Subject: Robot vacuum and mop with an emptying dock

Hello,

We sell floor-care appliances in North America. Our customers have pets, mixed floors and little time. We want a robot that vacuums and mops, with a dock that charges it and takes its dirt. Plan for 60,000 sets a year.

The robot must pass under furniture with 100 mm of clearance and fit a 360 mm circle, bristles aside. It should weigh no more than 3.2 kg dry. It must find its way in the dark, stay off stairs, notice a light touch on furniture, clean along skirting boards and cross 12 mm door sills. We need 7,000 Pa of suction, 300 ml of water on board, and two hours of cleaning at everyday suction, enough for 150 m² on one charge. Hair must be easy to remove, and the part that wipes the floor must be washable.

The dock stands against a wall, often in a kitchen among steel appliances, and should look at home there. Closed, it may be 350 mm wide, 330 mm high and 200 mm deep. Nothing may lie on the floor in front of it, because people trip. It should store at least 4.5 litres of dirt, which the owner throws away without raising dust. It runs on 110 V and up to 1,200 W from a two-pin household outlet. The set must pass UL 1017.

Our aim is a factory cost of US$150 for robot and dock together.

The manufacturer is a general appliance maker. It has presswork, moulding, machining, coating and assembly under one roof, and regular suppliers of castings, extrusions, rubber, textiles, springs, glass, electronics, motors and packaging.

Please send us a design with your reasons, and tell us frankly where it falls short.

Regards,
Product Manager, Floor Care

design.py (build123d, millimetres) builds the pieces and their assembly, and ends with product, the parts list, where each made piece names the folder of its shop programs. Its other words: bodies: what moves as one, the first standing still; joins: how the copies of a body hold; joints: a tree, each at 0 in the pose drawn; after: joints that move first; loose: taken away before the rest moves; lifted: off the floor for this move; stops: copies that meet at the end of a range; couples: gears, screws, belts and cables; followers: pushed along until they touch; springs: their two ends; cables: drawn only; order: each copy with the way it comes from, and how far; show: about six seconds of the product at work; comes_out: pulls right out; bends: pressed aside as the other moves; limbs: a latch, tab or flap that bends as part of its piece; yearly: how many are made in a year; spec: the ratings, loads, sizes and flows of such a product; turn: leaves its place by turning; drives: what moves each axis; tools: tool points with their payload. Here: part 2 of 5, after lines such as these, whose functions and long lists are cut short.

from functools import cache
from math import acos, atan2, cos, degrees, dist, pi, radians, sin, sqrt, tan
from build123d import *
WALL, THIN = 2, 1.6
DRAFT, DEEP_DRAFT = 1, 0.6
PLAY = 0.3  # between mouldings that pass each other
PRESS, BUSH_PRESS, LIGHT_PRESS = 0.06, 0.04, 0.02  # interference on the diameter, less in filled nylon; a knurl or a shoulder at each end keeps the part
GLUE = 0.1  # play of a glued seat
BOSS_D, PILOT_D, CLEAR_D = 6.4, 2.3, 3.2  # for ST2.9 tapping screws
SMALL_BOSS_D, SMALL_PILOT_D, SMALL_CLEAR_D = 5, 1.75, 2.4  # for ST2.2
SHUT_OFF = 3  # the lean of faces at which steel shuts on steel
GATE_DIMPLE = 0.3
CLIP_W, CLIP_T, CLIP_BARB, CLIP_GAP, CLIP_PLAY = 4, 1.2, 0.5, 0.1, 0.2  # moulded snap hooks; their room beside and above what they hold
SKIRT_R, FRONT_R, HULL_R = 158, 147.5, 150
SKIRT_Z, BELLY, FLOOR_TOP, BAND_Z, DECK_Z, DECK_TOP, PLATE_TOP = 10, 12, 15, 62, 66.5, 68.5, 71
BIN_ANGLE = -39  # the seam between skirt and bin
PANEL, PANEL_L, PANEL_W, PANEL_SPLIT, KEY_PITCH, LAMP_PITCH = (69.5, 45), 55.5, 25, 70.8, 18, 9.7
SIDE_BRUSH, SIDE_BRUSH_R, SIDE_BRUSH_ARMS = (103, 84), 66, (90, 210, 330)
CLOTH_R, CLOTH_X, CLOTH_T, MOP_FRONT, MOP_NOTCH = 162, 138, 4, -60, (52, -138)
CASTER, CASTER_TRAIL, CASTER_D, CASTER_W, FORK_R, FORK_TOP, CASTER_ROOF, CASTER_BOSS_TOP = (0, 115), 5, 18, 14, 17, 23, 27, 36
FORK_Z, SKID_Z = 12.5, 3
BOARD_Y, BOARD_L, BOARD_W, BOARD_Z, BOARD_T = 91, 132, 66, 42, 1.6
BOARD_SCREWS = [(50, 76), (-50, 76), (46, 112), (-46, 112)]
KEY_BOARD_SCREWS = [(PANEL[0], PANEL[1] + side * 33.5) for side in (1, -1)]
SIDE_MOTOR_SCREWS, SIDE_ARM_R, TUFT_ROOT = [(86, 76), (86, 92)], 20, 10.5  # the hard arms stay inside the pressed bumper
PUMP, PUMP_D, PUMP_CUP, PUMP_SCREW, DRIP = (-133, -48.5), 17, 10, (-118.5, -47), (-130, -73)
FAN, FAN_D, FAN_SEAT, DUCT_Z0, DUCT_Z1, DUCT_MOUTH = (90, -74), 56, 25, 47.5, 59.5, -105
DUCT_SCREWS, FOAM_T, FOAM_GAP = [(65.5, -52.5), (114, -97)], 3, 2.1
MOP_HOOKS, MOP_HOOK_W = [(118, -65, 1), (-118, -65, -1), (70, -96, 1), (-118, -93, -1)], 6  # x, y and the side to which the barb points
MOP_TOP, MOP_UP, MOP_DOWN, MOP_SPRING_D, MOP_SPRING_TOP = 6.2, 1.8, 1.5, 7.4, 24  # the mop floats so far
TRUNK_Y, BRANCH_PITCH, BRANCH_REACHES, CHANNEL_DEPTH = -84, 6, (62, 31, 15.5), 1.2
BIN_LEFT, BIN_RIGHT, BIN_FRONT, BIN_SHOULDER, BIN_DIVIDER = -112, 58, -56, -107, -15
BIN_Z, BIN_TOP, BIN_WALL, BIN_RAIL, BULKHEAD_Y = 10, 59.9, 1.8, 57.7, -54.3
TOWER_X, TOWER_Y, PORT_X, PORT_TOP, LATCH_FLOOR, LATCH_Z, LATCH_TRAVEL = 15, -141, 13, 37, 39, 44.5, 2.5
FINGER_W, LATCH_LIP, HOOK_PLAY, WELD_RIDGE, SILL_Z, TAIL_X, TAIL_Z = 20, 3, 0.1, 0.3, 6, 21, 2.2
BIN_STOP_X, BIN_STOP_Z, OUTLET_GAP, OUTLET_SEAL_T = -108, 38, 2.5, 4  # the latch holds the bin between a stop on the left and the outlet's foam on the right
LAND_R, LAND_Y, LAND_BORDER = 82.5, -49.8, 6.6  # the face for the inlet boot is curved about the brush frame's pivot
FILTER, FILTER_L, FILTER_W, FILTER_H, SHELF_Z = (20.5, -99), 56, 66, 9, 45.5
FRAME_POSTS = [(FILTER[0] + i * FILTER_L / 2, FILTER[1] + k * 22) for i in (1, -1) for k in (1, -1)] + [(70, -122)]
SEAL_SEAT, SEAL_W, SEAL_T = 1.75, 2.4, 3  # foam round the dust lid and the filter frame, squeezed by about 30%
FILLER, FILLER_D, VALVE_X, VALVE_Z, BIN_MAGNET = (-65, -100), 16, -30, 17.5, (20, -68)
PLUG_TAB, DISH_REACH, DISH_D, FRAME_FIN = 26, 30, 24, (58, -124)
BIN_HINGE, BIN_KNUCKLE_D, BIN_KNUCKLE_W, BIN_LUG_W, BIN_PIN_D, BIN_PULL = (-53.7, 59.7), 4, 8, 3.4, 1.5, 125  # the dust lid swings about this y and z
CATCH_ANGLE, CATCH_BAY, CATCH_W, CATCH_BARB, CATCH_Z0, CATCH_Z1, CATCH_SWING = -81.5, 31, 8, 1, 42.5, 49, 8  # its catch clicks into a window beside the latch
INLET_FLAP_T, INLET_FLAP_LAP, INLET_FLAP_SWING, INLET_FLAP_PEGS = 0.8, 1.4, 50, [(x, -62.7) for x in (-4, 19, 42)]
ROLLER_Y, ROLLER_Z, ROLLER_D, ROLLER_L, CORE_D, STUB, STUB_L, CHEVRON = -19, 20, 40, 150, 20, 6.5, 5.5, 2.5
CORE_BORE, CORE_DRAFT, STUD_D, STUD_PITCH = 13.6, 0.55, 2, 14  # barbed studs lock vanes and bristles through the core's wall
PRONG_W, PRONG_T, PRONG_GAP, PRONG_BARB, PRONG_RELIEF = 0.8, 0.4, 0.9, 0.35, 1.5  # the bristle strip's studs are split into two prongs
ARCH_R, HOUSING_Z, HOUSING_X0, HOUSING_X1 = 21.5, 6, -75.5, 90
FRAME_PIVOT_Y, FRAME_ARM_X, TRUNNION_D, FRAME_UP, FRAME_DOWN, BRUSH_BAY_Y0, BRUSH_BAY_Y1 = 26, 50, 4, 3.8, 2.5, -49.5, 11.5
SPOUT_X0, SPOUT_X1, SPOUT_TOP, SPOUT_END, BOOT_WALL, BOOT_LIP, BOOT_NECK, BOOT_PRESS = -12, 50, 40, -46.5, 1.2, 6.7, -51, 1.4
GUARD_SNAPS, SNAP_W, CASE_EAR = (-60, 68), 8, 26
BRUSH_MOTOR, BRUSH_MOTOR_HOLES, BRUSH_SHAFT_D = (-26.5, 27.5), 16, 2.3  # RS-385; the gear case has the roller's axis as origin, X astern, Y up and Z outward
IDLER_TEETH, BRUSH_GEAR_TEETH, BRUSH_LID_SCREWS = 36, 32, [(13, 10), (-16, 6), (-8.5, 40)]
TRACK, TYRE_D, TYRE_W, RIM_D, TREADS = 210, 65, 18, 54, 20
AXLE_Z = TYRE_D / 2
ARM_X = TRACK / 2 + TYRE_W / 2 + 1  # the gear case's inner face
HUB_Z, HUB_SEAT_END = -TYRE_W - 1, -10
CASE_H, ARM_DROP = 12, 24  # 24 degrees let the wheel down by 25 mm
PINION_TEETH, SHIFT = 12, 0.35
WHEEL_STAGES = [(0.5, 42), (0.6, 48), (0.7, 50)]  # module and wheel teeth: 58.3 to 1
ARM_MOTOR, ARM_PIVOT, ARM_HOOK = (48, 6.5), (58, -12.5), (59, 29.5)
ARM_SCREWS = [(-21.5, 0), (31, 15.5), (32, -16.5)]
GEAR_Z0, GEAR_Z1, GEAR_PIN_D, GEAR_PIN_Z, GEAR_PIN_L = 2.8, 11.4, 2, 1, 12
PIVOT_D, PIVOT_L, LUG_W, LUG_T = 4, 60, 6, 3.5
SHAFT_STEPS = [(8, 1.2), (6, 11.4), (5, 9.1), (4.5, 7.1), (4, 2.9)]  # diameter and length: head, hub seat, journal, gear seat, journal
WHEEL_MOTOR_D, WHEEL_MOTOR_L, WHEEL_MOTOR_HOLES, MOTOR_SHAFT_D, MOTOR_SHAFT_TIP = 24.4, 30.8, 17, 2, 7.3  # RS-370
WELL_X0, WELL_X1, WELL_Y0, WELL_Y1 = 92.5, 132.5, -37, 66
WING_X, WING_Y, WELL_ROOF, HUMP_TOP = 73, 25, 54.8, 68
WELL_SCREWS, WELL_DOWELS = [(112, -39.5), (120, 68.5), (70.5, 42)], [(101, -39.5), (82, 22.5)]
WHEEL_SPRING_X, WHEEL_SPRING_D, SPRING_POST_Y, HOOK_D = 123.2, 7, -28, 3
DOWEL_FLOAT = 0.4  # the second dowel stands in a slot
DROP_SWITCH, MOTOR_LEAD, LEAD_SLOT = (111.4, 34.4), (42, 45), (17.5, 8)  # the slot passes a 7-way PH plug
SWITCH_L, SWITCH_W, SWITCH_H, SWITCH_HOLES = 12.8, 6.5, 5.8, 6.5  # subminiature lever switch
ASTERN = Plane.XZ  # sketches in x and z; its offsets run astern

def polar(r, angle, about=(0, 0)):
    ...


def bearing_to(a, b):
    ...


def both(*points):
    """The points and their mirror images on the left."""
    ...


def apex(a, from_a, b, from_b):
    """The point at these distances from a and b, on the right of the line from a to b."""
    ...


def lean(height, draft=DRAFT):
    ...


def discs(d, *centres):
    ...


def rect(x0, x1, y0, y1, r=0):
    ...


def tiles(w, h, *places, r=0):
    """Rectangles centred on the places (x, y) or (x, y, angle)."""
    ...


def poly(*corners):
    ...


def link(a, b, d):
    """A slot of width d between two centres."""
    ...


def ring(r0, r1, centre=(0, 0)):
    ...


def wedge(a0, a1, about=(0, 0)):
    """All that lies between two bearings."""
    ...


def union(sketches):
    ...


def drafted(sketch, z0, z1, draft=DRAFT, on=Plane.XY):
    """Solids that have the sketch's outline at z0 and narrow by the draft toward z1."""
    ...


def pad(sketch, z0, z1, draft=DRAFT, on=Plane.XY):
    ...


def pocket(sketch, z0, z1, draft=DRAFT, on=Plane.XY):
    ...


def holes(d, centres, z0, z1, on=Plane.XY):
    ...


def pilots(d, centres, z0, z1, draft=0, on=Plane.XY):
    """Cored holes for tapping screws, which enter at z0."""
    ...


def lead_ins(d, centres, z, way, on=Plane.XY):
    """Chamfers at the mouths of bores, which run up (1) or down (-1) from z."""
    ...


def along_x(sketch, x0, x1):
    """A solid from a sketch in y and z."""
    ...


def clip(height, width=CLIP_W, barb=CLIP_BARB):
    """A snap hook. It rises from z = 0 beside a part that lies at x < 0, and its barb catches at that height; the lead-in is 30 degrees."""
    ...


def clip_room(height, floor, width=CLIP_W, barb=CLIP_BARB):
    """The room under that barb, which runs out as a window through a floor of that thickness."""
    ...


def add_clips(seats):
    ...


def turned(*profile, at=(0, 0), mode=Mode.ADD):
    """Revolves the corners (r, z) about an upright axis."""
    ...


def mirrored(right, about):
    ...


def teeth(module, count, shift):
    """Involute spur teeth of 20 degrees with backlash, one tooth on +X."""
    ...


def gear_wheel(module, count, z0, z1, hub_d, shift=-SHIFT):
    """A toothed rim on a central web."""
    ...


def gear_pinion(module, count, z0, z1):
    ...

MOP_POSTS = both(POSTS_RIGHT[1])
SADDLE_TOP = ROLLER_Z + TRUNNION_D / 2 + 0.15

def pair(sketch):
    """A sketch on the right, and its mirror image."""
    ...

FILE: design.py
def make_main_board():
    with BuildPart() as board:
        pad(tiles(BOARD_L, BOARD_W, r=3), 0, BOARD_T, 0)
        holes(2.7, [(x, y - BOARD_Y) for x, y in BOARD_SCREWS], 0, BOARD_T)
    return board.part


def make_key_board():
    with BuildPart() as board:
        pad(rect(-22, 15, -38, 38, 2), 0, BOARD_T, 0)
        holes(2.7, [(x - PANEL[0], y - PANEL[1]) for x, y in KEY_BOARD_SCREWS], 0, BOARD_T)
    return board.part


# ---- Caster and side brush
def make_caster_fork():
    axle, inner, outer = (-CASTER_TRAIL, CASTER_D / 2), CASTER_W / 2 + 0.15, CASTER_W / 2 + 3
    skid = poly((-CASTER_TRAIL - 4.5, FORK_TOP), (-CASTER_TRAIL - 4.5, 5.5), (-CASTER_TRAIL, SKID_Z), (-0.5, SKID_Z), (FORK_R - 3.7, FORK_Z), (FORK_R - 3.7, FORK_TOP))
    with BuildPart() as fork:
        pad(discs(2 * FORK_R), FORK_Z, FORK_TOP)
        pocket(discs(2 * FORK_R - 2 * THIN), FORK_Z, FORK_TOP - WALL)
        cheeks = drafted(pair(rect(inner, outer, -CASTER_TRAIL - 4.4, FORK_R) & discs(2 * FORK_R - 1)), FORK_TOP - WALL, SKID_Z - 1, DEEP_DRAFT)
        add([cheek & along_x(skid, -FORK_R, FORK_R) for cheek in cheeks])  # their sloping edges lift the roller onto a sill
        pad(discs(9), FORK_TOP, CASTER_ROOF - 0.1)
        holes(4.5 - BUSH_PRESS, [(0, 0)], FORK_TOP - WALL, CASTER_ROOF)
        lead_ins(4.5 - BUSH_PRESS, [(0, 0)], FORK_TOP - WALL, 1)
        holes(3 - PRESS, [axle], -outer, outer, Plane.YZ)
    return fork.part


def make_caster_roller():
    half, r = CASTER_W / 2, CASTER_D / 2
    with BuildPart() as roller:
        with BuildSketch(Plane.XZ):
            with BuildLine():
                Polyline((r - 1.5, half), (1.65, half), (1.58, 0), (1.65, -half), (r - 1.5, -half))
                ThreePointArc((r - 1.5, -half), (r, 0), (r - 1.5, half))
            make_face()
        revolve(axis=Axis.Z)
        for side in (1, -1):
            pocket(ring(3.4, r - 3), side * half, side * 1)
    return roller.part


def stem_profile():
    head, seat, tip = FORK_TOP - WALL, CASTER_ROOF - 0.4, CASTER_BOSS_TOP + 2.6
    return [(0, head - 1.3), (3.5, head - 1.3), (3.5, head), (2.25, head), (2.25, seat), (2, seat + 0.3), (2, tip - 0.4), (1.6, tip), (0, tip)]


def make_caster_stem():
    with BuildPart() as stem:
        turned(*stem_profile())
        pocket(ring(1.6, 3), CASTER_BOSS_TOP + 0.1, CASTER_BOSS_TOP + 0.75, 0)  # for a DIN 6799 clip
    return stem.part


def make_side_brush_hub():
    with BuildPart() as hub:
        pad(discs(20) + union([Rot(0, 0, a) * rect(0, SIDE_ARM_R, -4, 4) for a in SIDE_BRUSH_ARMS]), 5.5, 9)
        pad(discs(20), 5.5, 3.5, 35)
        pad(discs(10), 9, BELLY - 0.4)
        pocket(union([Rot(0, 0, a) * rect(TUFT_ROOT - 0.1, SIDE_ARM_R + 1, -2.55, 2.55) for a in SIDE_BRUSH_ARMS]), 5.5, 7.5, 0)
        pocket(ring(5.2, 8), 9, 5.5)
        pocket(tiles(5.1, 5.1), BELLY - 0.4, 7.5, DEEP_DRAFT)
        holes(6.2, [(0, 0)], 3.5, 6)
        holes(CLEAR_D, [(0, 0)], 6, 7.5)
    return hub.part


# ---- Fan duct
DUCT_OUTLET = (FAN[0] - 2, (DUCT_Z0 + DUCT_Z1) / 2)
OUTLET_W, OUTLET_H, OUTLET_Y = 35, 8.6, BIN_SHOULDER + OUTLET_GAP


def duct_bore():
    return drafted(tiles(OUTLET_W + 1.6, OUTLET_H + 0.6, DUCT_OUTLET, r=1), -OUTLET_Y, -FAN[1] - 18.5, DEEP_DRAFT, ASTERN)


def make_fan_duct():
    with BuildPart() as duct:
        pad(rect(DUCT_OUTLET[0] - 20, DUCT_OUTLET[0] + 22, DUCT_MOUTH + 1, FAN[1] + 20.5, 3), DUCT_Z0, DUCT_Z1)
        pad(union([link(at, (FAN[0] + (at[0] - FAN[0]) * 0.6, at[1] - 4 * (at[1] > FAN[1])), 8) for at in DUCT_SCREWS]), DUCT_Z0, DUCT_Z0 + 1.8)
        pad(tiles(OUTLET_W + 9, OUTLET_H + 7.4, DUCT_OUTLET), -OUTLET_Y, -OUTLET_Y - 2, 0, ASTERN)
        add(duct_bore(), mode=Mode.SUBTRACT)
        holes(28, [FAN], DUCT_Z0, DUCT_Z0 + 3)
        holes(CLEAR_D, DUCT_SCREWS, DUCT_Z0, DUCT_Z0 + 2)
    return duct.part


def foam(outline, t):
    with BuildPart() as seal:
        extrude(outline, t)
    return seal.part


def make_fan_seal():
    return foam(ring(14.5, 20), FOAM_T)


def make_outlet_seal():
    return foam(tiles(OUTLET_W + 9, OUTLET_H + 7.4, r=2) - tiles(OUTLET_W + 1.6, OUTLET_H + 0.6, r=1), OUTLET_SEAL_T)


# ---- Drive wheels
WHEEL_SPANS = [module * (PINION_TEETH + count) / 2 for module, count in WHEEL_STAGES]
SECOND_AXIS = (WHEEL_SPANS[2], 0)
FIRST_AXIS = apex(SECOND_AXIS, WHEEL_SPANS[1], ARM_MOTOR, WHEEL_SPANS[0])
ARM_MOTOR_TURN = bearing_to(ARM_MOTOR, FIRST_AXIS) + 90
ARM_MOTOR_SCREWS = [polar(side * WHEEL_MOTOR_HOLES / 2, ARM_MOTOR_TURN, ARM_MOTOR) for side in (1, -1)]
PIVOT_Y, PIVOT_Z, HOOK_Z = ARM_PIVOT[0], AXLE_Z + ARM_PIVOT[1], AXLE_Z + ARM_HOOK[1]
LUG_BACK = ARM_HOOK[0] - LUG_W / 2 - PIVOT_Y
DROP_STOP_Y = PIVOT_Y + LUG_BACK / cos(radians(ARM_DROP)) - (WELL_ROOF - PIVOT_Z) * tan(radians(ARM_DROP))


def arm_outline(grow):
    """The room of the gear train, grown by a wall."""
    lobes = [discs(module * (count + 3.6) + 2 * grow, at) for (module, count), at in zip(WHEEL_STAGES, (FIRST_AXIS, SECOND_AXIS, (0, 0)))]
    nose = [link(at, ARM_PIVOT, 4 + 2 * grow) for at in (FIRST_AXIS, ARM_MOTOR)]
    return union([*lobes, discs(24 + 2 * grow, ARM_MOTOR), *nose, poly(FIRST_AXIS, ARM_PIVOT, ARM_MOTOR)])


@cache
def make_right_gear_case():
    tube_in, tube_out = WING_X + THIN + PLAY - ARM_X, WELL_X1 - THIN - PLAY - ARM_X
    with BuildPart() as case:
        pad(arm_outline(THIN) + discs(SMALL_BOSS_D + 0.4, *ARM_SCREWS), 0, CASE_H, DEEP_DRAFT)
        pad(link((ARM_HOOK[0], 9), ARM_HOOK, LUG_W), 0, LUG_T)
        pocket(arm_outline(0), CASE_H, WALL, DEEP_DRAFT)
        pad(discs(HOOK_D, ARM_HOOK), LUG_T, CASE_H - 1)
        pad(discs(9, ARM_PIVOT), 0, tube_out, DEEP_DRAFT)
        pad(discs(9, ARM_PIVOT), 0, tube_in, DEEP_DRAFT)
        for end in (tube_out, -8):
            pocket(discs(PIVOT_D + 0.36, ARM_PIVOT), end, 4, DEEP_DRAFT)
        pocket(discs(5.4, ARM_PIVOT), tube_in, -8, DEEP_DRAFT)
        pad(discs(12), 0, -6)  # the hub's lip overlaps this boss
        pad(discs(5, FIRST_AXIS, SECOND_AXIS), WALL, GEAR_Z0 - 0.2)
        holes(8 - BUSH_PRESS, [(0, 0)], -5.4, WALL)
        holes(6, [(0, 0)], -6, 0)
        holes(GEAR_PIN_D - LIGHT_PRESS, [FIRST_AXIS, SECOND_AXIS], GEAR_PIN_Z, GEAR_Z0)
        lead_ins(8 - BUSH_PRESS, [(0, 0)], WALL, -1)
        lead_ins(GEAR_PIN_D - LIGHT_PRESS, [FIRST_AXIS, SECOND_AXIS], GEAR_Z0 - 0.2, -1)
        lead_ins(PIVOT_D + 0.36, [ARM_PIVOT], tube_out, -1)
        holes(6.6, [ARM_MOTOR], 0, WALL)
        holes(CLEAR_D, ARM_MOTOR_SCREWS, 0, WALL)
        pilots(SMALL_PILOT_D, ARM_SCREWS, CASE_H, WALL, DEEP_DRAFT)
    return case.part


@cache
def make_right_gear_lid():
    with BuildPart() as lid:
        pad(arm_outline(THIN) + discs(SMALL_BOSS_D + 0.4, *ARM_SCREWS) - discs(9.2, ARM_PIVOT), CASE_H, CASE_H + WALL)
        pad(discs(10.6), CASE_H, 10)
        pad(discs(5, FIRST_AXIS, SECOND_AXIS), CASE_H, GEAR_Z1 + 0.2)
        holes(7 - BUSH_PRESS, [(0, 0)], 10, 13)
        holes(GEAR_PIN_D + 0.05, [FIRST_AXIS, SECOND_AXIS], GEAR_Z1, GEAR_PIN_Z + GEAR_PIN_L + 0.1)
        lead_ins(7 - BUSH_PRESS, [(0, 0)], 10, 1)
        lead_ins(GEAR_PIN_D + 0.05, [FIRST_AXIS, SECOND_AXIS], GEAR_Z1 + 0.2, 1)
        holes(SMALL_CLEAR_D, ARM_SCREWS, CASE_H, CASE_H + WALL)
        holes(6, ARM_SCREWS, CASE_H + 1.2, CASE_H + WALL)
    return lid.part


def make_left_gear_case():
    return mirrored(make_right_gear_case(), Plane.XY)


def make_left_gear_lid():
    return mirrored(make_right_gear_lid(), Plane.XY)


def make_motor_pinion(shaft=MOTOR_SHAFT_D):
    """The shaft's tip stops on the floor of its bore."""
    with BuildPart() as pinion:
        gear_pinion(WHEEL_STAGES[0][0], PINION_TEETH, GEAR_Z0 - 0.3, MOTOR_SHAFT_TIP + 1)
        holes(shaft - PRESS, [(0, 0)], 0, MOTOR_SHAFT_TIP)
        lead_ins(shaft - PRESS, [(0, 0)], GEAR_Z0 - 0.3, 1)
    return pinion.part


def make_brush_pinion():
    return make_motor_pinion(BRUSH_SHAFT_D)


def make_first_gear():
    with BuildPart() as gear:
        gear_wheel(*WHEEL_STAGES[0], GEAR_Z0, 6.4, 9)
        gear_pinion(WHEEL_STAGES[1][0], PINION_TEETH, 6.4, GEAR_Z1)
        holes(GEAR_PIN_D + 0.15, [(0, 0)], GEAR_Z0, GEAR_Z1)
    return gear.part


def make_second_gear():
    with BuildPart() as gear:
        gear_wheel(*WHEEL_STAGES[1], 7.8, GEAR_Z1, 10.6)
        gear_pinion(WHEEL_STAGES[2][0], PINION_TEETH, GEAR_Z0, 7.8)
        holes(GEAR_PIN_D + 0.15, [(0, 0)], GEAR_Z0, GEAR_Z1)
    return gear.part


def make_output_gear():
    with BuildPart() as gear:
        gear_wheel(*WHEEL_STAGES[2], GEAR_Z0, 7.4, 9)
        pad(discs(9), 7.4, 9.8)
        holes(SHAFT_STEPS[3][0] - PRESS, [(0, 0)], GEAR_Z0, 9.8)
        lead_ins(SHAFT_STEPS[3][0] - PRESS, [(0, 0)], GEAR_Z0, 1)
    return gear.part


def shaft_profile():
    """Corners (r, z) of the wheel shaft; each step has a lead-in."""
    corners, z = [(0, HUB_Z)], HUB_Z
    for d, length in SHAFT_STEPS:
        corners += [(d / 2, z), (d / 2, z + length - 0.25), (d / 2 - 0.25, z + length)]
        z += length
    return list(dict.fromkeys((round(r, 3), round(h, 3)) for r, h in corners + [(0, z)]))


def make_wheel_shaft():
    with BuildPart() as shaft:
        turned(*shaft_profile())
    return shaft.part


def rim_keys():
    """Six keys drive the tyre."""
    return tiles(3, 3, *[(*polar(RIM_D / 2 - 0.5, a), a) for a in range(0, 360, 60)])


def make_wheel_hub():
    web = HUB_Z + WALL
    with BuildPart() as hub:
        pad(discs(RIM_D) + rim_keys(), HUB_Z, -1, DEEP_DRAFT)
        pocket(discs(RIM_D - 2 * WALL), -1, web, DEEP_DRAFT)
        pad(discs(16.6) - discs(13) + (tiles(RIM_D - 3, 1.4, (0, 0, 0), (0, 0, 60), (0, 0, 120)) - discs(14)), web, -3, DEEP_DRAFT)
        pad(discs(10.2), web, -6.4, DEEP_DRAFT)
        holes(SHAFT_STEPS[1][0] - PRESS, [(0, 0)], HUB_Z, 0)
        holes(SHAFT_STEPS[1][0] + 0.4, [(0, 0)], HUB_SEAT_END, 0)
        holes(SHAFT_STEPS[0][0] + 0.2, [(0, 0)], HUB_Z, HUB_Z + SHAFT_STEPS[0][1])
        lead_ins(SHAFT_STEPS[1][0] - PRESS, [(0, 0)], HUB_Z + SHAFT_STEPS[0][1], 1)
    return hub.part


def make_tyre():
    middle = HUB_Z + TYRE_W / 2
    with BuildPart() as tyre:
        pad(discs(TYRE_D), HUB_Z, -1, 0)
        chamfer(tyre.edges().filter_by(GeomType.CIRCLE), 0.8)
        for edge, offset in ((HUB_Z, 0.25), (-1, 0.75)):  # two staggered rows of blocks
            angles = [(k + offset) * 360 / TREADS for k in range(TREADS)]
            pocket(tiles(3, 3, *[(*polar(TYRE_D / 2, a), a) for a in angles]), edge, middle)
        pocket(discs(RIM_D - 1.2) + rim_keys(), HUB_Z, -1, DEEP_DRAFT)  # stretched onto the hub
    return tyre.part


def well_outline(inset):
    return rect(WELL_X0 + inset, WELL_X1 - inset, WELL_Y0 + inset, WELL_Y1 - inset, 5 - inset) + rect(WING_X + inset, ARM_X, WING_Y + inset, WELL_Y1 - inset, 3 - inset)


def switch_pegs(*places, d=2 - GLUE):
    return discs(d, *[(x + side * SWITCH_HOLES / 2, y - 1.5) for x, y in places for side in (1, -1)])


COVER_CLIPS = [(Pos(*DROP_SWITCH, WELL_ROOF), SWITCH_L, SWITCH_H, THIN)]


@cache
def make_right_wheel_cover():
    under, along = WELL_ROOF - THIN, bearing_to(*WELL_DOWELS)
    with BuildPart() as cover:
        pad(well_outline(0), FLOOR_TOP, WELL_ROOF, DEEP_DRAFT)
        pad(discs(BOSS_D, *WELL_SCREWS), FLOOR_TOP, FLOOR_TOP + 10)
        pad(discs(BOSS_D + 0.4, *WELL_DOWELS), FLOOR_TOP, FLOOR_TOP + 6)
        pad(rect(WELL_X0 + 0.8, ARM_X + 1.8, -28, 28, 2), under, HUMP_TOP)  # room for the top of the tyre
        pocket(well_outline(THIN), FLOOR_TOP, under, DEEP_DRAFT)
        pocket(rect(WELL_X0 + 2.4, ARM_X + 0.2, -26.4, 26.4), under, HUMP_TOP - THIN)
        pocket(rect(ARM_X - 0.7, WHEEL_SPRING_X + 4.5, DROP_STOP_Y, WELL_Y1 - 3.3), WELL_ROOF, under, 0)  # its rear end stops the arm's lug
        pad(discs(HOOK_D + 1, (WHEEL_SPRING_X, SPRING_POST_Y)), WELL_ROOF, HOOK_Z + 4)
        pad(tiles(1.4, 14, (WHEEL_SPRING_X, SPRING_POST_Y + 7)), WELL_ROOF, HOOK_Z - WHEEL_SPRING_D / 2 - 0.4)  # braces the spring's post
        pad(switch_pegs(DROP_SWITCH), WELL_ROOF, WELL_ROOF + SWITCH_H - 0.5, 0)
        pocket(tiles(*LEAD_SLOT, MOTOR_LEAD, r=2), WING_X - 1, WING_X + 3, 0, Plane.YZ)
        add_clips(COVER_CLIPS)
        pocket(discs(3.1, WELL_DOWELS[0]) + link(*(polar(side * DOWEL_FLOAT, along, WELL_DOWELS[1]) for side in (1, -1)), 3.1), FLOOR_TOP, FLOOR_TOP + 4.4)
        pilots(PILOT_D, WELL_SCREWS, FLOOR_TOP, FLOOR_TOP + 8.5)
        holes(PIVOT_D - PRESS, [(PIVOT_Y, PIVOT_Z)], WING_X - 1, WELL_X1 + 1, Plane.YZ)
        lead_ins(PIVOT_D - PRESS, [(PIVOT_Y, PIVOT_Z)], WELL_X1, -1, Plane.YZ)
    return cover.part


def make_left_wheel_cover():
    return mirrored(make_right_wheel_cover(), Plane.YZ)


# ---- Main brush
BRUSH_MODULE = WHEEL_STAGES[1][0]
IDLER_AXIS = (0, BRUSH_MODULE * (IDLER_TEETH + BRUSH_GEAR_TEETH) / 2)
BRUSH_FIRST_AXIS = apex(IDLER_AXIS, BRUSH_MODULE * (IDLER_TEETH + PINION_TEETH) / 2, BRUSH_MOTOR, WHEEL_SPANS[0])
BRUSH_MOTOR_TURN = bearing_to(BRUSH_MOTOR, BRUSH_FIRST_AXIS) + 90
BRUSH_MOTOR_SCREWS = [polar(side * BRUSH_MOTOR_HOLES / 2, BRUSH_MOTOR_TURN, BRUSH_MOTOR) for side in (1, -1)]
CASE_SCREWS = [(ROLLER_Y + side * CASE_EAR, ROLLER_Z) for side in (1, -1)]
LEDGE, LEDGE_TOP = ARCH_R + WALL + 1.1, ROLLER_Z + 2
ARCH_FLARE = lean(ROLLER_Z - HOUSING_Z, DEEP_DRAFT)
GROOVE_W, GROOVE_R = 2, CORE_D / 2 - 1.8


def arch(r, flare, centre=(0, 0)):
    """The housing's section about the roller's axis: a half circle on two legs."""
    low = HOUSING_Z - ROLLER_Z
    return Pos(*centre) * ((discs(2 * r) & rect(-r, r, 0, r)) + poly((-r, 0), (r, 0), (r + flare, low), (-r - flare, low)))


def spout_bore():
    return drafted(rect(SPOUT_X0 + 1.8, SPOUT_X1 - 1.8, ROLLER_Z + THIN, SPOUT_TOP - THIN, 1), -SPOUT_END, -ROLLER_Y, DEEP_DRAFT, ASTERN)

def make_brush_housing():
    axis, outer = (ROLLER_Y, ROLLER_Z), ARCH_R + WALL
    arm_under = FLOOR_TOP + (FRAME_PIVOT_Y - BRUSH_BAY_Y1) * tan(radians(FRAME_DOWN))  # comes down on the chassis floor
    with BuildPart() as housing:
        pad(arch(outer, -ARCH_FLARE, axis), HOUSING_X0, HOUSING_X1 + 1, 0, Plane.YZ)
        pad(rect(SPOUT_X0, SPOUT_X1, SPOUT_END - 1, ROLLER_Y), ROLLER_Z, SPOUT_TOP, DEEP_DRAFT)
        pocket(rect(-80, 80, SPOUT_END, -60), ROLLER_Z, SPOUT_TOP, 0)
        arms = pair(rect(FRAME_ARM_X - 1.3, FRAME_ARM_X + 1.3, ROLLER_Y + ARCH_R, FRAME_PIVOT_Y + 3))
        for end, z in ((SADDLE_TOP - 0.2, 50), (arm_under, 0)):
            pad(arms, ROLLER_Z, end)
            pocket(rect(HOUSING_X1, 100, -60, 20), ROLLER_Z, z, -DEEP_DRAFT)
        for side in (1, -1):
            pad(discs(TRUNNION_D, (FRAME_PIVOT_Y, ROLLER_Z)), side * FRAME_ARM_X, side * (FRAME_ARM_X + 7), 0, Plane.YZ)
        pad(discs(BOSS_D, *CASE_SCREWS), HOUSING_X0, HOUSING_X0 + 9.5, 0, Plane.YZ)
        pad(tiles(SNAP_W, 2 * LEDGE, *[(x, ROLLER_Y) for x in GUARD_SNAPS]), ROLLER_Z, LEDGE_TOP, 0)
        room = drafted(arch(ARCH_R, ARCH_FLARE, axis), HOUSING_X0, HOUSING_X1, 0, Plane.YZ)[0]
        add(room & drafted(rect(-90, HOUSING_X1 - WALL, -60, 20), HOUSING_Z, 50, DEEP_DRAFT)[0], mode=Mode.SUBTRACT)
        add(spout_bore(), mode=Mode.SUBTRACT)
        pilots(PILOT_D, CASE_SCREWS, HOUSING_X0, HOUSING_X0 + 8.2, on=Plane.YZ)
    return housing.part


def brush_case_outline(grow):
    lobes = [(BRUSH_MODULE * (BRUSH_GEAR_TEETH + 4.8), (0, 0)), (BRUSH_MODULE * (IDLER_TEETH + 3.6), IDLER_AXIS), (23, BRUSH_FIRST_AXIS), (23.4, BRUSH_MOTOR)]
    return union([discs(d + 2 * grow, at) for d, at in lobes])


def brush_case_rim():
    return brush_case_outline(THIN) + union([link(at, toward, SMALL_BOSS_D + 0.4) for at, toward in zip(BRUSH_LID_SCREWS, ((0, 10), (0, 10), BRUSH_FIRST_AXIS))])


def make_brush_gear_case():
    pins = [BRUSH_FIRST_AXIS, IDLER_AXIS]
    with BuildPart() as case:
        pad(arch(ARCH_R + WALL, 0) + link(*both((CASE_EAR, 0)), 7), 0, WALL, 0)
        pad(brush_case_rim(), 0, CASE_H, DEEP_DRAFT)
        pocket(brush_case_outline(0), CASE_H, WALL, DEEP_DRAFT)
        pad(discs(18.4), WALL, 6)
        pad(discs(5, BRUSH_FIRST_AXIS), WALL, GEAR_Z0 - 0.2)
        pad(discs(5, IDLER_AXIS), WALL, 7)
        holes(15 - BUSH_PRESS, [(0, 0)], 1, 6)
        holes(13, [(0, 0)], 0, 1)
        holes(GEAR_PIN_D - LIGHT_PRESS, pins, GEAR_PIN_Z, 7)
        for d, at, z in ((15 - BUSH_PRESS, (0, 0), 6), (GEAR_PIN_D - LIGHT_PRESS, BRUSH_FIRST_AXIS, GEAR_Z0 - 0.2), (GEAR_PIN_D - LIGHT_PRESS, IDLER_AXIS, 7)):
            lead_ins(d, [at], z, -1)
        holes(10.2, [BRUSH_MOTOR], 0, WALL)
        holes(2.7, BRUSH_MOTOR_SCREWS, 0, WALL)
        holes(CLEAR_D, both((CASE_EAR, 0)), 0, WALL)
        pilots(SMALL_PILOT_D, BRUSH_LID_SCREWS, CASE_H, WALL, DEEP_DRAFT)
    return case.part


def make_brush_gear_lid():
    with BuildPart() as lid:
        pad(brush_case_rim(), CASE_H, CASE_H + WALL)
        pad(discs(5, BRUSH_FIRST_AXIS, IDLER_AXIS) + discs(10), CASE_H, GEAR_Z1 + 0.2)
        holes(GEAR_PIN_D + 0.05, [BRUSH_FIRST_AXIS, IDLER_AXIS], GEAR_Z1, GEAR_PIN_Z + GEAR_PIN_L + 0.1)
        lead_ins(GEAR_PIN_D + 0.05, [BRUSH_FIRST_AXIS, IDLER_AXIS], GEAR_Z1 + 0.2, 1)
        holes(5.2, [(0, 0)], GEAR_Z1, CASE_H + WALL)
        holes(SMALL_CLEAR_D, BRUSH_LID_SCREWS, CASE_H, CASE_H + WALL)
        holes(6, BRUSH_LID_SCREWS, CASE_H + 1.2, CASE_H + WALL)
    return lid.part


def make_idler_gear():
    with BuildPart() as gear:
        gear_wheel(BRUSH_MODULE, IDLER_TEETH, 7.2, GEAR_Z1, 6)
        holes(GEAR_PIN_D + 0.15, [(0, 0)], 7.2, GEAR_Z1)
    return gear.part


def make_brush_gear():
    with BuildPart() as gear:
        extrude(Pos(0, 0, 7.2) * teeth(BRUSH_MODULE, BRUSH_GEAR_TEETH, SHIFT), GEAR_Z1 - 7.2)
        pocket(ring(4.5, 7.2), GEAR_Z1, 9, 5)
        pad(discs(13.6), 7.2, 6.2, 0)
        pad(discs(11.85), 6.2, 0.2, 0)
        pad(discs(5), GEAR_Z1, CASE_H + WALL, 0)
        pocket(tiles(STUB + 0.35, STUB + 0.35), 0.2, 9)  # takes the roller's square end
    return gear.part


def chevron(width, short):
    """A groove or vane of the roller, seen from its tip."""
    end = ROLLER_L / 2 - short
    line = [(-CHEVRON, -end), (CHEVRON, 0), (-CHEVRON, end)]
    return poly(*[(u + width / 2, v) for u, v in line], *[(u - width / 2, v) for u, v in line[::-1]])


ROLLER_ROWS = [Plane((0, 0, 0), x_dir=(*polar(1, a + 90), 0), z_dir=(*polar(1, a), 0)) for a in range(0, 360, 90)]

STUDS = [(CHEVRON - 2 * CHEVRON * abs(k * STUD_PITCH) / (ROLLER_L / 2 - 2), k * STUD_PITCH) for k in (-4.8, *range(-4, 5), 4.8)]


def core_bore():
    """Eight-sided, with a flat under each groove."""
    return drafted(poly(*(polar(CORE_BORE / 2, 22.5 + a) for a in range(0, 360, 45))), ROLLER_L / 2 - 5, 2 - ROLLER_L / 2, CORE_DRAFT)[0]


def barb_seat(u, v, half_width):
    """Each barb spreads just inside the core's tapered bore."""
    flat = CORE_BORE / 2 * cos(radians(22.5)) - lean(ROLLER_L / 2 - 5 - v, CORE_DRAFT)
    return min(flat, flat * sqrt(2) - abs(u) - half_width) - 0.02


def barbed_studs():
    r = STUD_D / 2 - 0.1
    for u, v in STUDS:
        barb = barb_seat(u, v, r + 0.45)
        turned((0, GROOVE_R), (r, GROOVE_R), (r, barb), (r + 0.45, barb), (r + 0.45, barb - 0.3), (0.5, barb - 1.6), (0, barb - 1.6), at=(u, v))


def split_studs():
    """Their prongs stand in notches of the strip, and spring together in the core's holes; the lead-in is 30 degrees."""
    root, inside, outside = GROOVE_R + PRONG_RELIEF, PRONG_GAP / 2, PRONG_GAP / 2 + PRONG_T
    pocket(tiles(2 * GROOVE_W, 2 * outside + 1, *STUDS), GROOVE_R, root, 0)
    for u, v in STUDS:
        barb = barb_seat(u, v, PRONG_W / 2)
        tip = barb - 0.2 - (PRONG_BARB + 0.1) / tan(radians(30))
        prong = poly((inside, root), (outside, root), (outside, barb), (outside + PRONG_BARB, barb), (outside + PRONG_BARB, barb - 0.2), (outside - 0.1, tip), (inside, tip))
        add([Pos(u, v) * Rot(0, 0, turn) * along_x(prong, -PRONG_W / 2, PRONG_W / 2) for turn in (0, 180)])


def make_roller_core():
    half = ROLLER_L / 2
    with BuildPart() as core:
        pad(discs(CORE_D), -half, half, 0)
        pad(tiles(STUB, STUB), -half, -half - STUB_L)
        holes(14 - PRESS, [(0, 0)], half, half - 5)  # seat of a 687 bearing
        lead_ins(14 - PRESS, [(0, 0)], half, -1)
        add(core_bore(), mode=Mode.SUBTRACT)
        pocket(discs(3), -half - STUB_L, -half + 2)
        for row in ROLLER_ROWS:
            pocket(chevron(GROOVE_W, 2), CORE_D / 2, GROOVE_R, 0, row)
            holes(STUD_D - 0.1, STUDS, GROOVE_R, 3, row)
    return core.part


def make_roller_vane():
    tip = sqrt((ROLLER_D / 2) ** 2 - (CHEVRON + 0.6) ** 2)
    with BuildPart() as vane:
        pad(chevron(GROOVE_W - GLUE, 2.1), GROOVE_R, CORE_D / 2, 0)
        pad(chevron(GROOVE_W - GLUE, 2.1), CORE_D / 2, tip, 2.5)
        barbed_studs()
    return vane.part


def make_roller_end_cap():
    with BuildPart() as cap:
        pad(arch(ARCH_R - 0.15, 0), 0, 5, DEEP_DRAFT)
        pocket(arch(ARCH_R - 1.8, 0) & rect(-30, 30, HOUSING_Z - ROLLER_Z + THIN, 30), 5, THIN)
        pad(discs(9), 0, -0.5, 0)
        pad(discs(7 + PRESS), -0.5, -5.5, 0)  # takes the 687 bearing's inner ring
        pocket(discs(3.6), THIN, -4)
    return cap.part


def guard_hooks(*corners):
    """A section, given outward from the roller's axis and in z, at each of the guard's four hooks."""
    flanks = drafted(tiles(SNAP_W + 1, 80, *[(x, ROLLER_Y) for x in GUARD_SNAPS]), HOUSING_Z - WALL, 30, SHUT_OFF)
    return [along_x(poly(*[(ROLLER_Y + side * u, z) for u, z in corners]), -100, 100) & between for side in (1, -1) for between in flanks]


def guard_windows():
    """The rooms under the hooks' barbs, which run out through the guard."""
    under, back, top = HOUSING_Z - WALL, LEDGE + 0.2, LEDGE_TOP + 0.55
    return guard_hooks((back + lean(top - under, DEEP_DRAFT), under), (back, LEDGE_TOP + 0.05), (back - 0.2, LEDGE_TOP + 0.05), (back - 0.8, top), (back - 1.2, top),
                       (back - 1.2 - lean(top - under, SHUT_OFF), under))


def make_brush_guard():
    under, back = HOUSING_Z - WALL, LEDGE + 0.2
    with BuildPart() as guard:
        pad(rect(HOUSING_X0 + PLAY, HOUSING_X1, ROLLER_Y - back - 1.8, ROLLER_Y + back + 1.8, 2), HOUSING_Z, under, 0)
        chamfer(guard.edges().group_by(Axis.Z)[0], 1)
        pocket(tiles(ROLLER_L - 4, 33, (0, ROLLER_Y), r=2), HOUSING_Z, under, 0)
        pad(tiles(ROLLER_L - 4, THIN, (0, ROLLER_Y - 18.5)), under, 1.2, 5)  # scraper behind the roller
        ribs = tiles(WALL, 30, (ROLLER_L / 2 + 6.7, ROLLER_Y), (HOUSING_X1 - 1.5 * WALL - PLAY, ROLLER_Y))  # one locks the end cap, one bears on the housing's end
        pad(ribs, HOUSING_Z, HOUSING_Z + 8)
        add(guard_hooks((back, HOUSING_Z), (back + 1.8, HOUSING_Z), (back + 1.3, LEDGE_TOP + 3), (back + 0.3, LEDGE_TOP + 3), (back - 0.8, LEDGE_TOP + 1),
                        (back - 0.8, LEDGE_TOP + 0.55), (back - 0.2, LEDGE_TOP + 0.05), (back, LEDGE_TOP + 0.05)))  # a 30 N pull frees the four
        add(guard_windows(), mode=Mode.SUBTRACT)
    return guard.part


def round_pivot(r):
    """All that lies so near to the brush frame's pivot."""
    return along_x(discs(2 * r, (FRAME_PIVOT_Y, ROLLER_Z)), -50, 90)


def make_inlet_boot():
    """It floats with the brush frame, and its thin lip slides on the bin's curved land with the same squeeze at every height."""
    x, z = (SPOUT_X0 + SPOUT_X1) / 2, (ROLLER_Z + SPOUT_TOP) / 2
    way = Vector(0, -LAND_R, z - ROLLER_Z).normalized()
    neck = Plane((x, BOOT_NECK, z), x_dir=(1, 0, 0), z_dir=(0, -1, 0))
    mouth = Plane(Vector(x, FRAME_PIVOT_Y, ROLLER_Z) + way * (LAND_R + 2.6), x_dir=(1, 0, 0), z_dir=way)

    def section(grow):
        return tiles(SPOUT_X1 - SPOUT_X0 + 2 * grow, SPOUT_TOP - ROLLER_Z + 2 * grow, r=max(grow, 0))

    outside, inside = [neck * section(BOOT_WALL), mouth * section(BOOT_LIP)], [neck.offset(0.4) * section(0.2), mouth * section(BOOT_LIP - 1)]
    with BuildPart() as boot:
        pad(section(BOOT_WALL), 0, BOOT_NECK - SPOUT_END - 3, 0, neck)
        loft(outside)
        loft(inside, mode=Mode.SUBTRACT)
        pocket(section(-0.5), 0.4, -15, 0, neck)  # stretched onto the spout
        add(round_pivot(LAND_R + BOOT_PRESS), mode=Mode.INTERSECT)
    return boot.part


# ---- Bin, tank and mop
BIN_FLOOR, LID_TOP = BIN_Z + BIN_WALL, BIN_TOP + BIN_WALL
FLAP_Y, FLAP_PEGS = TOWER_Y - BIN_WALL, both((7, PORT_TOP - 3.6))
LATCH_Y0, LATCH_Y1, LATCH_X, LATCH_TOP = FLAP_Y - 0.05, -SKIRT_R + 2.6, PORT_X - 0.2, BIN_TOP + WELD_RIDGE - 0.05
HOOK_Y = HOOK_PLAY - sqrt((SKIRT_R - WALL) ** 2 - LATCH_X**2)  # the latch's two hooks stand behind the shell's band
HOOK_BACK = HOOK_Y + 5
BIN_STOP_Y = BULKHEAD_Y + lean(BIN_TOP - FLOOR_TOP, DEEP_DRAFT) - 0.05
LATCH_SPRING = (0, (LATCH_Y0 + LATCH_Y1) / 2)
LAND_X0, LAND_X1 = SPOUT_X0 - LAND_BORDER, SPOUT_X1 + LAND_BORDER
INLET_X0, INLET_X1, INLET_Z0, INLET_Z1 = SPOUT_X0 + 2, SPOUT_X1 - 2, ROLLER_Z + 2.5, SPOUT_TOP - 1
LID_STOP = (LAND_Y - THIN, BIN_TOP)  # fully open, the dust lid leans on this edge of the land
DUST_LID_SWING = round(90 - bearing_to(BIN_HINGE, LID_STOP) + degrees(acos((LID_TOP - BIN_HINGE[1]) / dist(BIN_HINGE, LID_STOP))))
CATCH_R = SKIRT_R - BIN_WALL - PLAY
CATCH = Plane((*polar(CATCH_R, CATCH_ANGLE), BIN_TOP), x_dir=(*polar(-1, CATCH_ANGLE), 0), z_dir=(0, 0, -1)).location
CATCH_SIZES = {"height": BIN_TOP - CATCH_Z1 + CLIP_PLAY, "width": CATCH_W, "barb": CATCH_BARB + 0.2}


def bin_outline(inset):
    plan = rect(BIN_LEFT + inset, BIN_RIGHT - inset, BIN_FRONT - inset, -170) + rect(0, 170, BIN_SHOULDER - inset, -170)
    return plan & discs(2 * (SKIRT_R - inset))


def bin_wings():
    """The rear face runs on to the seams in the skirt."""
    return ring(SKIRT_R - 2.2, SKIRT_R) & wedge(-180 - BIN_ANGLE, BIN_ANGLE, (0, -0.8))


def dust_room(inset):
    with BuildSketch() as room:
        add(bin_outline(BIN_WALL) & (rect(BIN_DIVIDER, 106, 0, -170) - rect(-30, CATCH_BAY + BIN_WALL, TOWER_Y, -170)))
        fillet(room.vertices(), 3.5)
        if inset:
            offset(amount=-inset)
    return room.sketch


def tank_room(inset):
    return bin_outline(BIN_WALL + inset) & rect(-170, BIN_DIVIDER - BIN_WALL - inset, 0, -170)


def bin_openings():
    """Ahead: dirt inlet, the tank valve's hole and the clean air outlet. Astern: the windows of the latch and of the lid's catch, and the emptying port with its tunnel."""
    inlet = rect(INLET_X0, INLET_X1, INLET_Z0, INLET_Z1, 2) + discs(7, (VALVE_X, VALVE_Z))
    ahead = drafted(inlet, -LAND_Y - 1, -BIN_FRONT + 2.4, 0, ASTERN) + drafted(tiles(OUTLET_W - 2, OUTLET_H - 0.6, DUCT_OUTLET, r=1), -BIN_SHOULDER - 1, -BIN_SHOULDER + 3, 0, ASTERN)
    window = drafted(rect(-FINGER_W / 2 - 0.1, FINGER_W / 2 + 0.1, LATCH_Z - LATCH_TRAVEL - PLAY, BIN_TOP + 3, 0.5), 160, -LATCH_Y1, DRAFT, ASTERN)
    window += drafted(rect(TOWER_X + 1.5, CATCH_BAY - 1.5, CATCH_Z0, CATCH_Z1, 1), 160, 150, 0, ASTERN)
    tunnel = drafted(rect(-PORT_X - 0.2, PORT_X + 0.2, BIN_FLOOR - 0.2, PORT_TOP + 0.2, 1), 160, -FLAP_Y, DEEP_DRAFT, ASTERN)
    port = drafted(rect(-PORT_X + 2.5, PORT_X - 2.5, BIN_FLOOR + 2.4, PORT_TOP - 7, 1), -FLAP_Y, -TOWER_Y - 0.9, 0, ASTERN)
    port += drafted(discs(3, *FLAP_PEGS), -FLAP_Y, -TOWER_Y - 0.9, 0, ASTERN)  # for the flap's barbs
    return {"+Y": ahead, "-Y": window + tunnel + port}


def make_bin():
    with BuildPart() as tub:
        pad(bin_outline(0) + bin_wings(), BIN_TOP, BIN_Z, DEEP_DRAFT)
        pad(rect(BIN_LEFT - 2.2, BIN_LEFT + 1, BIN_FRONT, -104) + rect(BIN_RIGHT - 1, BIN_RIGHT + 2.2, BIN_FRONT, BIN_SHOULDER - 1), BIN_TOP, BIN_RAIL + 0.1, 0)  # ride on the rails
        pad(rect(BIN_STOP_X - THIN / 2, BIN_STOP_X + THIN / 2, BIN_FRONT - 1, BIN_STOP_Y), BIN_TOP, BIN_STOP_Z, DEEP_DRAFT)  # stops on the bulkhead
        pocket(dust_room(0) + tank_room(0), BIN_TOP, BIN_FLOOR, DEEP_DRAFT)
        ledges = tiles(4.4, THIN, *[(x, y) for x in (BIN_DIVIDER + 1.6, BIN_RIGHT - 3.4) for y in (-80, -100)]) + tiles(THIN, 4.4, (TOWER_X - 2, TOWER_Y + 1.6), (80, BIN_SHOULDER - 3.4))
        pad(ledges, BIN_FLOOR, SHELF_Z, 0.5)

        # The boot's land, cored from above; its two ends rise as the lugs of the dust lid's hinge
        add(drafted(rect(LAND_X0, LAND_X1, BIN_FRONT - 1.2, LAND_Y), BIN_TOP, ROLLER_Z, DEEP_DRAFT)[0] - round_pivot(LAND_R))
        add(drafted(rect(LAND_X0 + BIN_LUG_W, LAND_X1 - BIN_LUG_W, BIN_FRONT - 0.3, LID_STOP[0]), BIN_TOP, SPOUT_TOP + 1, DEEP_DRAFT)[0] - round_pivot(LAND_R + 1.3), mode=Mode.SUBTRACT)
        for x in (LAND_X0, LAND_X1 - BIN_LUG_W):
            pad(discs(BIN_KNUCKLE_D, BIN_HINGE) & rect(0, -100, BIN_TOP, 100), x, x + BIN_LUG_W, 0, Plane.YZ)
        holes(BIN_PIN_D - PRESS, [BIN_HINGE], LAND_X0 - 1, LAND_X1 + 1, Plane.YZ)
        lead_ins(BIN_PIN_D - PRESS, [BIN_HINGE], LAND_X1, -1, Plane.YZ)

        # A sill under the port takes the dock's seal; with a full tank and no mop, two skids keep the robot from rocking back by more than 1 degree
        foot = SKIRT_R - lean(BIN_TOP - BIN_Z, DEEP_DRAFT)
        pad(ring(foot - 2.2, foot - 0.1) & rect(-TAIL_X, TAIL_X, 0, -170), BIN_Z, SILL_Z)
        skid = along_x(poly((-136, BIN_Z), (-146, TAIL_Z), (-150, TAIL_Z), (-155, SILL_Z), (-155, BIN_Z)), -30, 30)
        add([skid & rib for rib in drafted(pair(rect(TAIL_X - 1.2, TAIL_X + 1.2, -130, -160)), BIN_Z, TAIL_Z - 1)])

        # Pockets of the latch and of the lid's catch, and the openings
        pocket(rect(TOWER_X, CATCH_BAY, FLAP_Y, -170) & discs(2 * (SKIRT_R - BIN_WALL)), BIN_TOP, BIN_FLOOR, DEEP_DRAFT)
        pocket(rect(-PORT_X, PORT_X, FLAP_Y, -170) & discs(2 * (SKIRT_R - BIN_WALL)), BIN_TOP, LATCH_FLOOR, DEEP_DRAFT)
        pad(discs(4, LATCH_SPRING), LATCH_FLOOR, LATCH_Z - LATCH_TRAVEL + 0.04, 2)  # guides the spring and stops the latch
        for side in bin_openings().values():
            add(side, mode=Mode.SUBTRACT)
    return tub.part


def tank_side(grow):
    return rect(-170, BIN_DIVIDER + grow, 0, -170) + rect(-30, TOWER_X - 1 + grow, TOWER_Y - 0.9 + grow, -170)


def plug_outline(grow):
    return discs(FILLER_D + 8 + 2 * grow) + rect(0, PLUG_TAB + grow, -5 - grow, 5 + grow, 3)


def make_tank_lid():
    """Drawn as moulded: it stands on the ridge that the ultrasonic weld melts, all round the middle of the tank's rim."""
    under, dish = BIN_TOP + WELD_RIDGE, (FILLER[0] + DISH_REACH, FILLER[1])
    with BuildPart() as lid:
        pad((bin_outline(0) + bin_wings()) & tank_side(-0.1), under, LID_TOP, 0)
        pocket(rect(-PORT_X, TOWER_X, HOOK_BACK + PLAY, -170), LID_TOP, under, 0)  # for the latch's hooks, and the finger between them

        # Ridge, locating rib, and the filler's seat with a dish for the finger under the plug's tab
        pad(tank_room(-BIN_WALL / 2 - 0.35) - tank_room(0.35 - BIN_WALL / 2), under, BIN_TOP, 40)
        pad(tank_room(0.05) - tank_room(1.25), under, BIN_TOP - 2)
        pad(Pos(*FILLER) * plug_outline(2), under, BIN_TOP - 1.6)
        pad(discs(DISH_D + 2 * THIN, dish), under, LID_TOP - 6 - THIN, 20)
        pocket(Pos(*FILLER) * plug_outline(0.2), LID_TOP, LID_TOP - 1.6, 0)
        pocket(discs(DISH_D + 0.8, dish), LID_TOP, LID_TOP - 6, 20)
        holes(FILLER_D, [FILLER], LID_TOP, BIN_TOP - 2)
    return lid.part


def seal_rib():
    return dust_room(SEAL_SEAT) - dust_room(SEAL_SEAT + 1.3)


def make_bin_seal():
    return foam(dust_room(SEAL_SEAT - SEAL_W) - dust_room(SEAL_SEAT), SEAL_T)


KNUCKLE_XS = (LAND_X0 + BIN_LUG_W + PLAY, LAND_X1 - BIN_LUG_W - PLAY - BIN_KNUCKLE_W)


def catch_room():
    return CATCH * clip_room(floor=BIN_WALL, **CATCH_SIZES)


def make_dust_lid():
    """It swings on a pin along its front edge. A thumb presses its catch in through the bin's rear wall and lifts it."""
    notch = Rot(0, 0, CATCH_ANGLE) * rect(CATCH_R - 0.1, SKIRT_R + 1, -CATCH_W / 2 - 1.5, CATCH_W / 2 + 1.5)
    with BuildPart() as lid:
        pad((bin_outline(0) + bin_wings()) - tank_side(0.1) - notch, BIN_TOP, LID_TOP, 0)
        knuckle = discs(BIN_KNUCKLE_D, BIN_HINGE) + rect(BIN_FRONT - 1, BIN_HINGE[0], BIN_TOP, LID_TOP) - discs(BIN_PIN_D + 0.2, BIN_HINGE)
        for x in KNUCKLE_XS:
            pad(knuckle, x, x + BIN_KNUCKLE_W, 0, Plane.YZ)
        add(CATCH * clip(**CATCH_SIZES))
        add(catch_room(), mode=Mode.SUBTRACT)
        pad(seal_rib(), BIN_TOP, BIN_TOP - SEAL_T - 0.3)
        pad(discs(5, *FRAME_POSTS) - discs(2.4, *FRAME_POSTS), BIN_TOP, SHELF_Z + THIN + 0.1)  # hold the filter and its frame down
        pad(discs(9, BIN_MAGNET), BIN_TOP, BIN_TOP - 2.6)
        holes(6 + GLUE, [BIN_MAGNET], BIN_TOP + 0.4, BIN_TOP - 2.6)
        pocket(discs(6, FILTER), LID_TOP, LID_TOP - GATE_DIMPLE, 30)  # the gate's scar lies in this dimple
    return lid.part


def make_filter_frame():
    top = SHELF_Z + THIN
    with BuildPart() as frame:
        pad(dust_room(0.4), top, SHELF_Z, 0)
        pad(seal_rib(), top, top + SEAL_T)
        pad(tiles(WALL, 20, FRAME_FIN, r=0.9), top, BIN_TOP - 1.5)  # a fin to pinch; the frame peels out from this side
        pad(tiles(FILTER_L + 2 * THIN, FILTER_W + 2 * THIN, FILTER, r=THIN), SHELF_Z, top - FILTER_H - THIN)
        pocket(tiles(FILTER_L, FILTER_W, FILTER), top, top - FILTER_H, DEEP_DRAFT)
        pocket(tiles(24, 19, *[(FILTER[0] + i * 13, FILTER[1] + k * 21) for i in (1, -1) for k in (-1, 0, 1)], r=1), top - FILTER_H, top - FILTER_H - THIN, 0)
        holes(2.4, INLET_FLAP_PEGS, SHELF_Z, top)
    return frame.part


def inlet_wall(z):
    """The y of the bin's front wall, inside, at that height."""
    return BIN_FRONT - BIN_WALL - lean(BIN_TOP - z, DEEP_DRAFT) - 0.02


def make_inlet_flap():
    """It hangs from the filter frame over the inlet: the air lifts it, and it falls shut when the fan stops, so that the bin doesn't spill."""
    hem, root, under, back = INLET_Z0 - INLET_FLAP_LAP, INLET_Z1 + INLET_FLAP_LAP, SHELF_Z - 1.5, INLET_FLAP_PEGS[0][1] - 1.5
    side = poly((inlet_wall(hem), hem), (inlet_wall(SHELF_Z), SHELF_Z), (back, SHELF_Z), (back, under), (inlet_wall(under) - THIN, under),
                (inlet_wall(root) - THIN, root + 1), (inlet_wall(root) - INLET_FLAP_T, root), (inlet_wall(hem) - INLET_FLAP_T, hem))
    with BuildPart() as flap:
        add(along_x(side, INLET_X0 - INLET_FLAP_LAP, INLET_X1 + INLET_FLAP_LAP))
        for at in INLET_FLAP_PEGS:  # barbs that are pulled through the frame
            neck = SHELF_Z + THIN + 0.1
            turned((0, SHELF_Z), (1.25, SHELF_Z), (1.25, neck), (1.65, neck), (1.65, neck + 0.5), (0.8, neck + 2), (0, neck + 2), at=at)
    return flap.part


def finger_room(grow=0):
    half = FINGER_W / 2 + PLAY + grow
    return drafted(rect(-half, half, LATCH_Y0 - THIN + grow, -180), LATCH_TOP, LATCH_Z + LATCH_LIP - grow, SHUT_OFF)


def make_bin_latch():
    """A finger goes in between its cheeks, presses its floor down and pulls the bin by its lip."""
    catch, lip, half = BAND_Z + 1.8, LATCH_Z + LATCH_LIP, FINGER_W / 2
    hook = poly((HOOK_Y - 1, LATCH_TOP), (HOOK_Y - 1, catch), (HOOK_Y + 1.5, catch), (HOOK_BACK + 1, LID_TOP - 0.8), (HOOK_BACK + 1, LATCH_TOP))
    with BuildPart() as latch:
        pad(rect(-LATCH_X, LATCH_X, LATCH_Y0, LATCH_Y1), LATCH_TOP, LATCH_Z, DEEP_DRAFT)
        pad(rect(0.4 - half, half - 0.4, LATCH_Y1 + 1, -170) & discs(2 * SKIRT_R - 0.6), lip, LATCH_Z, 0)
        add(finger_room(), mode=Mode.SUBTRACT)
        pocket(rect(THIN - half, half - THIN, LATCH_Y0 - 2.4, LATCH_Y1 - 0.6), lip, LATCH_Z + 1.4, 0)
        add([along_x(hook, -20, 20) & cheek for cheek in drafted(pair(rect(half + PLAY, LATCH_X, HOOK_Y, HOOK_BACK)), LATCH_TOP, catch + 1, DEEP_DRAFT)])
    return latch.part


def make_port_flap():
    wall = BIN_WALL + PLAY
    with BuildPart() as flap:
        pad(rect(-PORT_X + 0.6, PORT_X - 0.6, BIN_FLOOR + 0.4, PORT_TOP - 0.1, 1.5), 0, 1, 0)
        for at in FLAP_PEGS:  # barbs that are pulled through the bin's wall
            turned((0, 0), (1.55, 0), (1.55, -wall), (2.2, -wall), (2.2, -wall - 0.5), (1, -wall - 2), (0, -wall - 2), at=at)
    return flap.part


def make_filler_plug():
    r = FILLER_D / 2
    with BuildPart() as plug:
        pad(plug_outline(0) - discs(1.4), 0, 1.4, 0)  # with a vent, and a tab to peel it out by
        turned((r + 0.15, 0), (r + 0.15, -2), (r + 0.45, -2.6), (r - 0.4, -4), (r - 1.4, -4), (r - 1.4, 0))
    return plug.part


def make_tank_valve():
    """Bought: its slit shuts when the spigot leaves."""
    with BuildPart() as valve:
        turned((1.6, -1), (5, -1), (5, 0), (3.55, 0), (3.55, BIN_WALL + 0.1), (4.2, BIN_WALL + 0.3), (3.4, 4), (2, 6), (1.3, 6), (1.4, 3))
    return valve.part


def mop_outline(inset):
    r = 7
    core = (discs(2 * (CLOTH_R - r)) & rect(r - CLOTH_X, CLOTH_X - r, MOP_FRONT - r, -170)) - rect(-MOP_NOTCH[0] - r, MOP_NOTCH[0] + r, MOP_NOTCH[1] + r, -190, 12)
    with BuildSketch() as outline:
        add(core)
        offset(amount=r - inset)
    return outline.sketch


def make_mop_cloth():
    return foam(mop_outline(0), CLOTH_T)


TRUNK = [DRIP, (-115, DRIP[1]), (DRIP[1] - TRUNK_Y - 115, TRUNK_Y), (0, TRUNK_Y)]
SKI = [(MOP_FRONT + 0.3, 1.8), (MOP_FRONT + 1.6, 1.8), (MOP_FRONT + 12.5, 7.6)]  # the underside of the ramp ahead of the cloth
MOP_BARB = FLOOR_TOP + MOP_DOWN - 0.1


def mop_flanks(x, y):
    return drafted(tiles(10, MOP_HOOK_W + 2 * lean(BELLY - CLOTH_T, SHUT_OFF), (x, y)), CLOTH_T, 22, SHUT_OFF)[0]


def mop_windows():
    """The rooms under the hooks' barbs, which run out through the plate."""
    reach, top = 1 + lean(MOP_BARB + 0.7 - CLOTH_T, SHUT_OFF), MOP_BARB + 0.7
    sides = [poly((x, CLOTH_T), (x + side * reach, CLOTH_T), (x + side, top), (x + side * 0.8, top), (x, MOP_BARB)) for x, y, side in MOP_HOOKS]
    return [drafted(sketch, -y - 5, -y + 5, 0, ASTERN)[0] & mop_flanks(x, y) for sketch, (x, y, side) in zip(sides, MOP_HOOKS)]


def water_ways():
    """A trunk to the middle, and from there branches of equal length; and their eight ends."""
    ways, ends = [link(a, b, 3) for a, b in zip(TRUNK, TRUNK[1:])], TRUNK[-1:]
    for reach in BRANCH_REACHES:
        forks = [(x, y + BRANCH_PITCH) for x, y in ends]
        ways += [link(end, fork, 2) for end, fork in zip(ends, forks)] + [link((x - reach, y), (x + reach, y), 2) for x, y in forks]
        ends = [(x + side * reach, y) for x, y in forks for side in (1, -1)]
    return union(ways), ends


def make_mop_plate():
    (ways, outlets), stop, tip = water_ways(), BELLY - MOP_UP, SKI[-1][0]
    ski = poly((MOP_FRONT - 4, CLOTH_T), (MOP_FRONT + 0.2, CLOTH_T), *SKI, (tip, 9.6), (tip - 0.5, 9.6), (MOP_FRONT + 4, 5.3), (MOP_FRONT, 5.3), (MOP_FRONT - 1, MOP_TOP), (MOP_FRONT - 4, MOP_TOP))
    with BuildPart() as plate:
        pad(mop_outline(3.5), CLOTH_T, MOP_TOP, 0)
        add(along_x(ski, 7 - CLOTH_X, CLOTH_X - 7))
        pad(mop_outline(3.5) - mop_outline(4.9) - rect(-CLOTH_X, CLOTH_X, 0, DRIP[1] - 5) + tiles(1.3, 43, *both((20, -112.5), (60, -112.5))), MOP_TOP, MOP_TOP + 1.5)
        pocket(ways, MOP_TOP, MOP_TOP - CHANNEL_DEPTH, 0)
        holes(1.4, outlets, CLOTH_T, MOP_TOP)

        # Two bosses carry the springs and stop its rise; four hooks keep it on
        pad(discs(11, *MOP_POSTS), MOP_TOP, stop)
        pad(discs(MOP_SPRING_D - 0.9, *MOP_POSTS), stop, stop + 2.5, 0)  # the spring's end coil grips here
        pad(discs(MOP_SPRING_D - 0.9, *MOP_POSTS), stop + 2.5, stop + 6, 6)
        pocket(discs(7.6, *MOP_POSTS), CLOTH_T, stop - THIN)
        pocket(discs(3.2, *MOP_POSTS), stop - THIN, stop + 4.5)
        add(mop_windows(), mode=Mode.SUBTRACT)
        for x, y, side in MOP_HOOKS:  # a pull of about 17 N peels off two
            hook = poly(*[(x + side * u, z) for u, z in ((0, MOP_TOP), (-1.3, MOP_TOP), (-1.1, MOP_BARB + 3), (-0.3, MOP_BARB + 3), (0.8, MOP_BARB + 1.2), (0.8, MOP_BARB + 0.7), (0, MOP_BARB))])
            add(drafted(hook, -y - 5, -y + 5, 0, ASTERN)[0] & mop_flanks(x, y))
    return plate.part


def make_channel_cover():
    """It closes the mop's channels; its funnel stands under the drip nozzle and gives them 4 of head."""
    reach = sum(BRANCH_REACHES) + 3.5
    with BuildPart() as cover:
        pad(rect(-reach, reach, TRUNK_Y - 4.5, TRUNK_Y + 3 * BRANCH_PITCH + 3.5, 2) + link(DRIP, (2 - reach, DRIP[1]), 7.6), MOP_TOP, MOP_TOP + 1.2, 0)
        pad(discs(7.4, DRIP), MOP_TOP + 1.2, BELLY - MOP_UP - 0.2)
        pocket(discs(5.4, DRIP), BELLY - MOP_UP - 0.2, MOP_TOP, 15)
    return cover.part
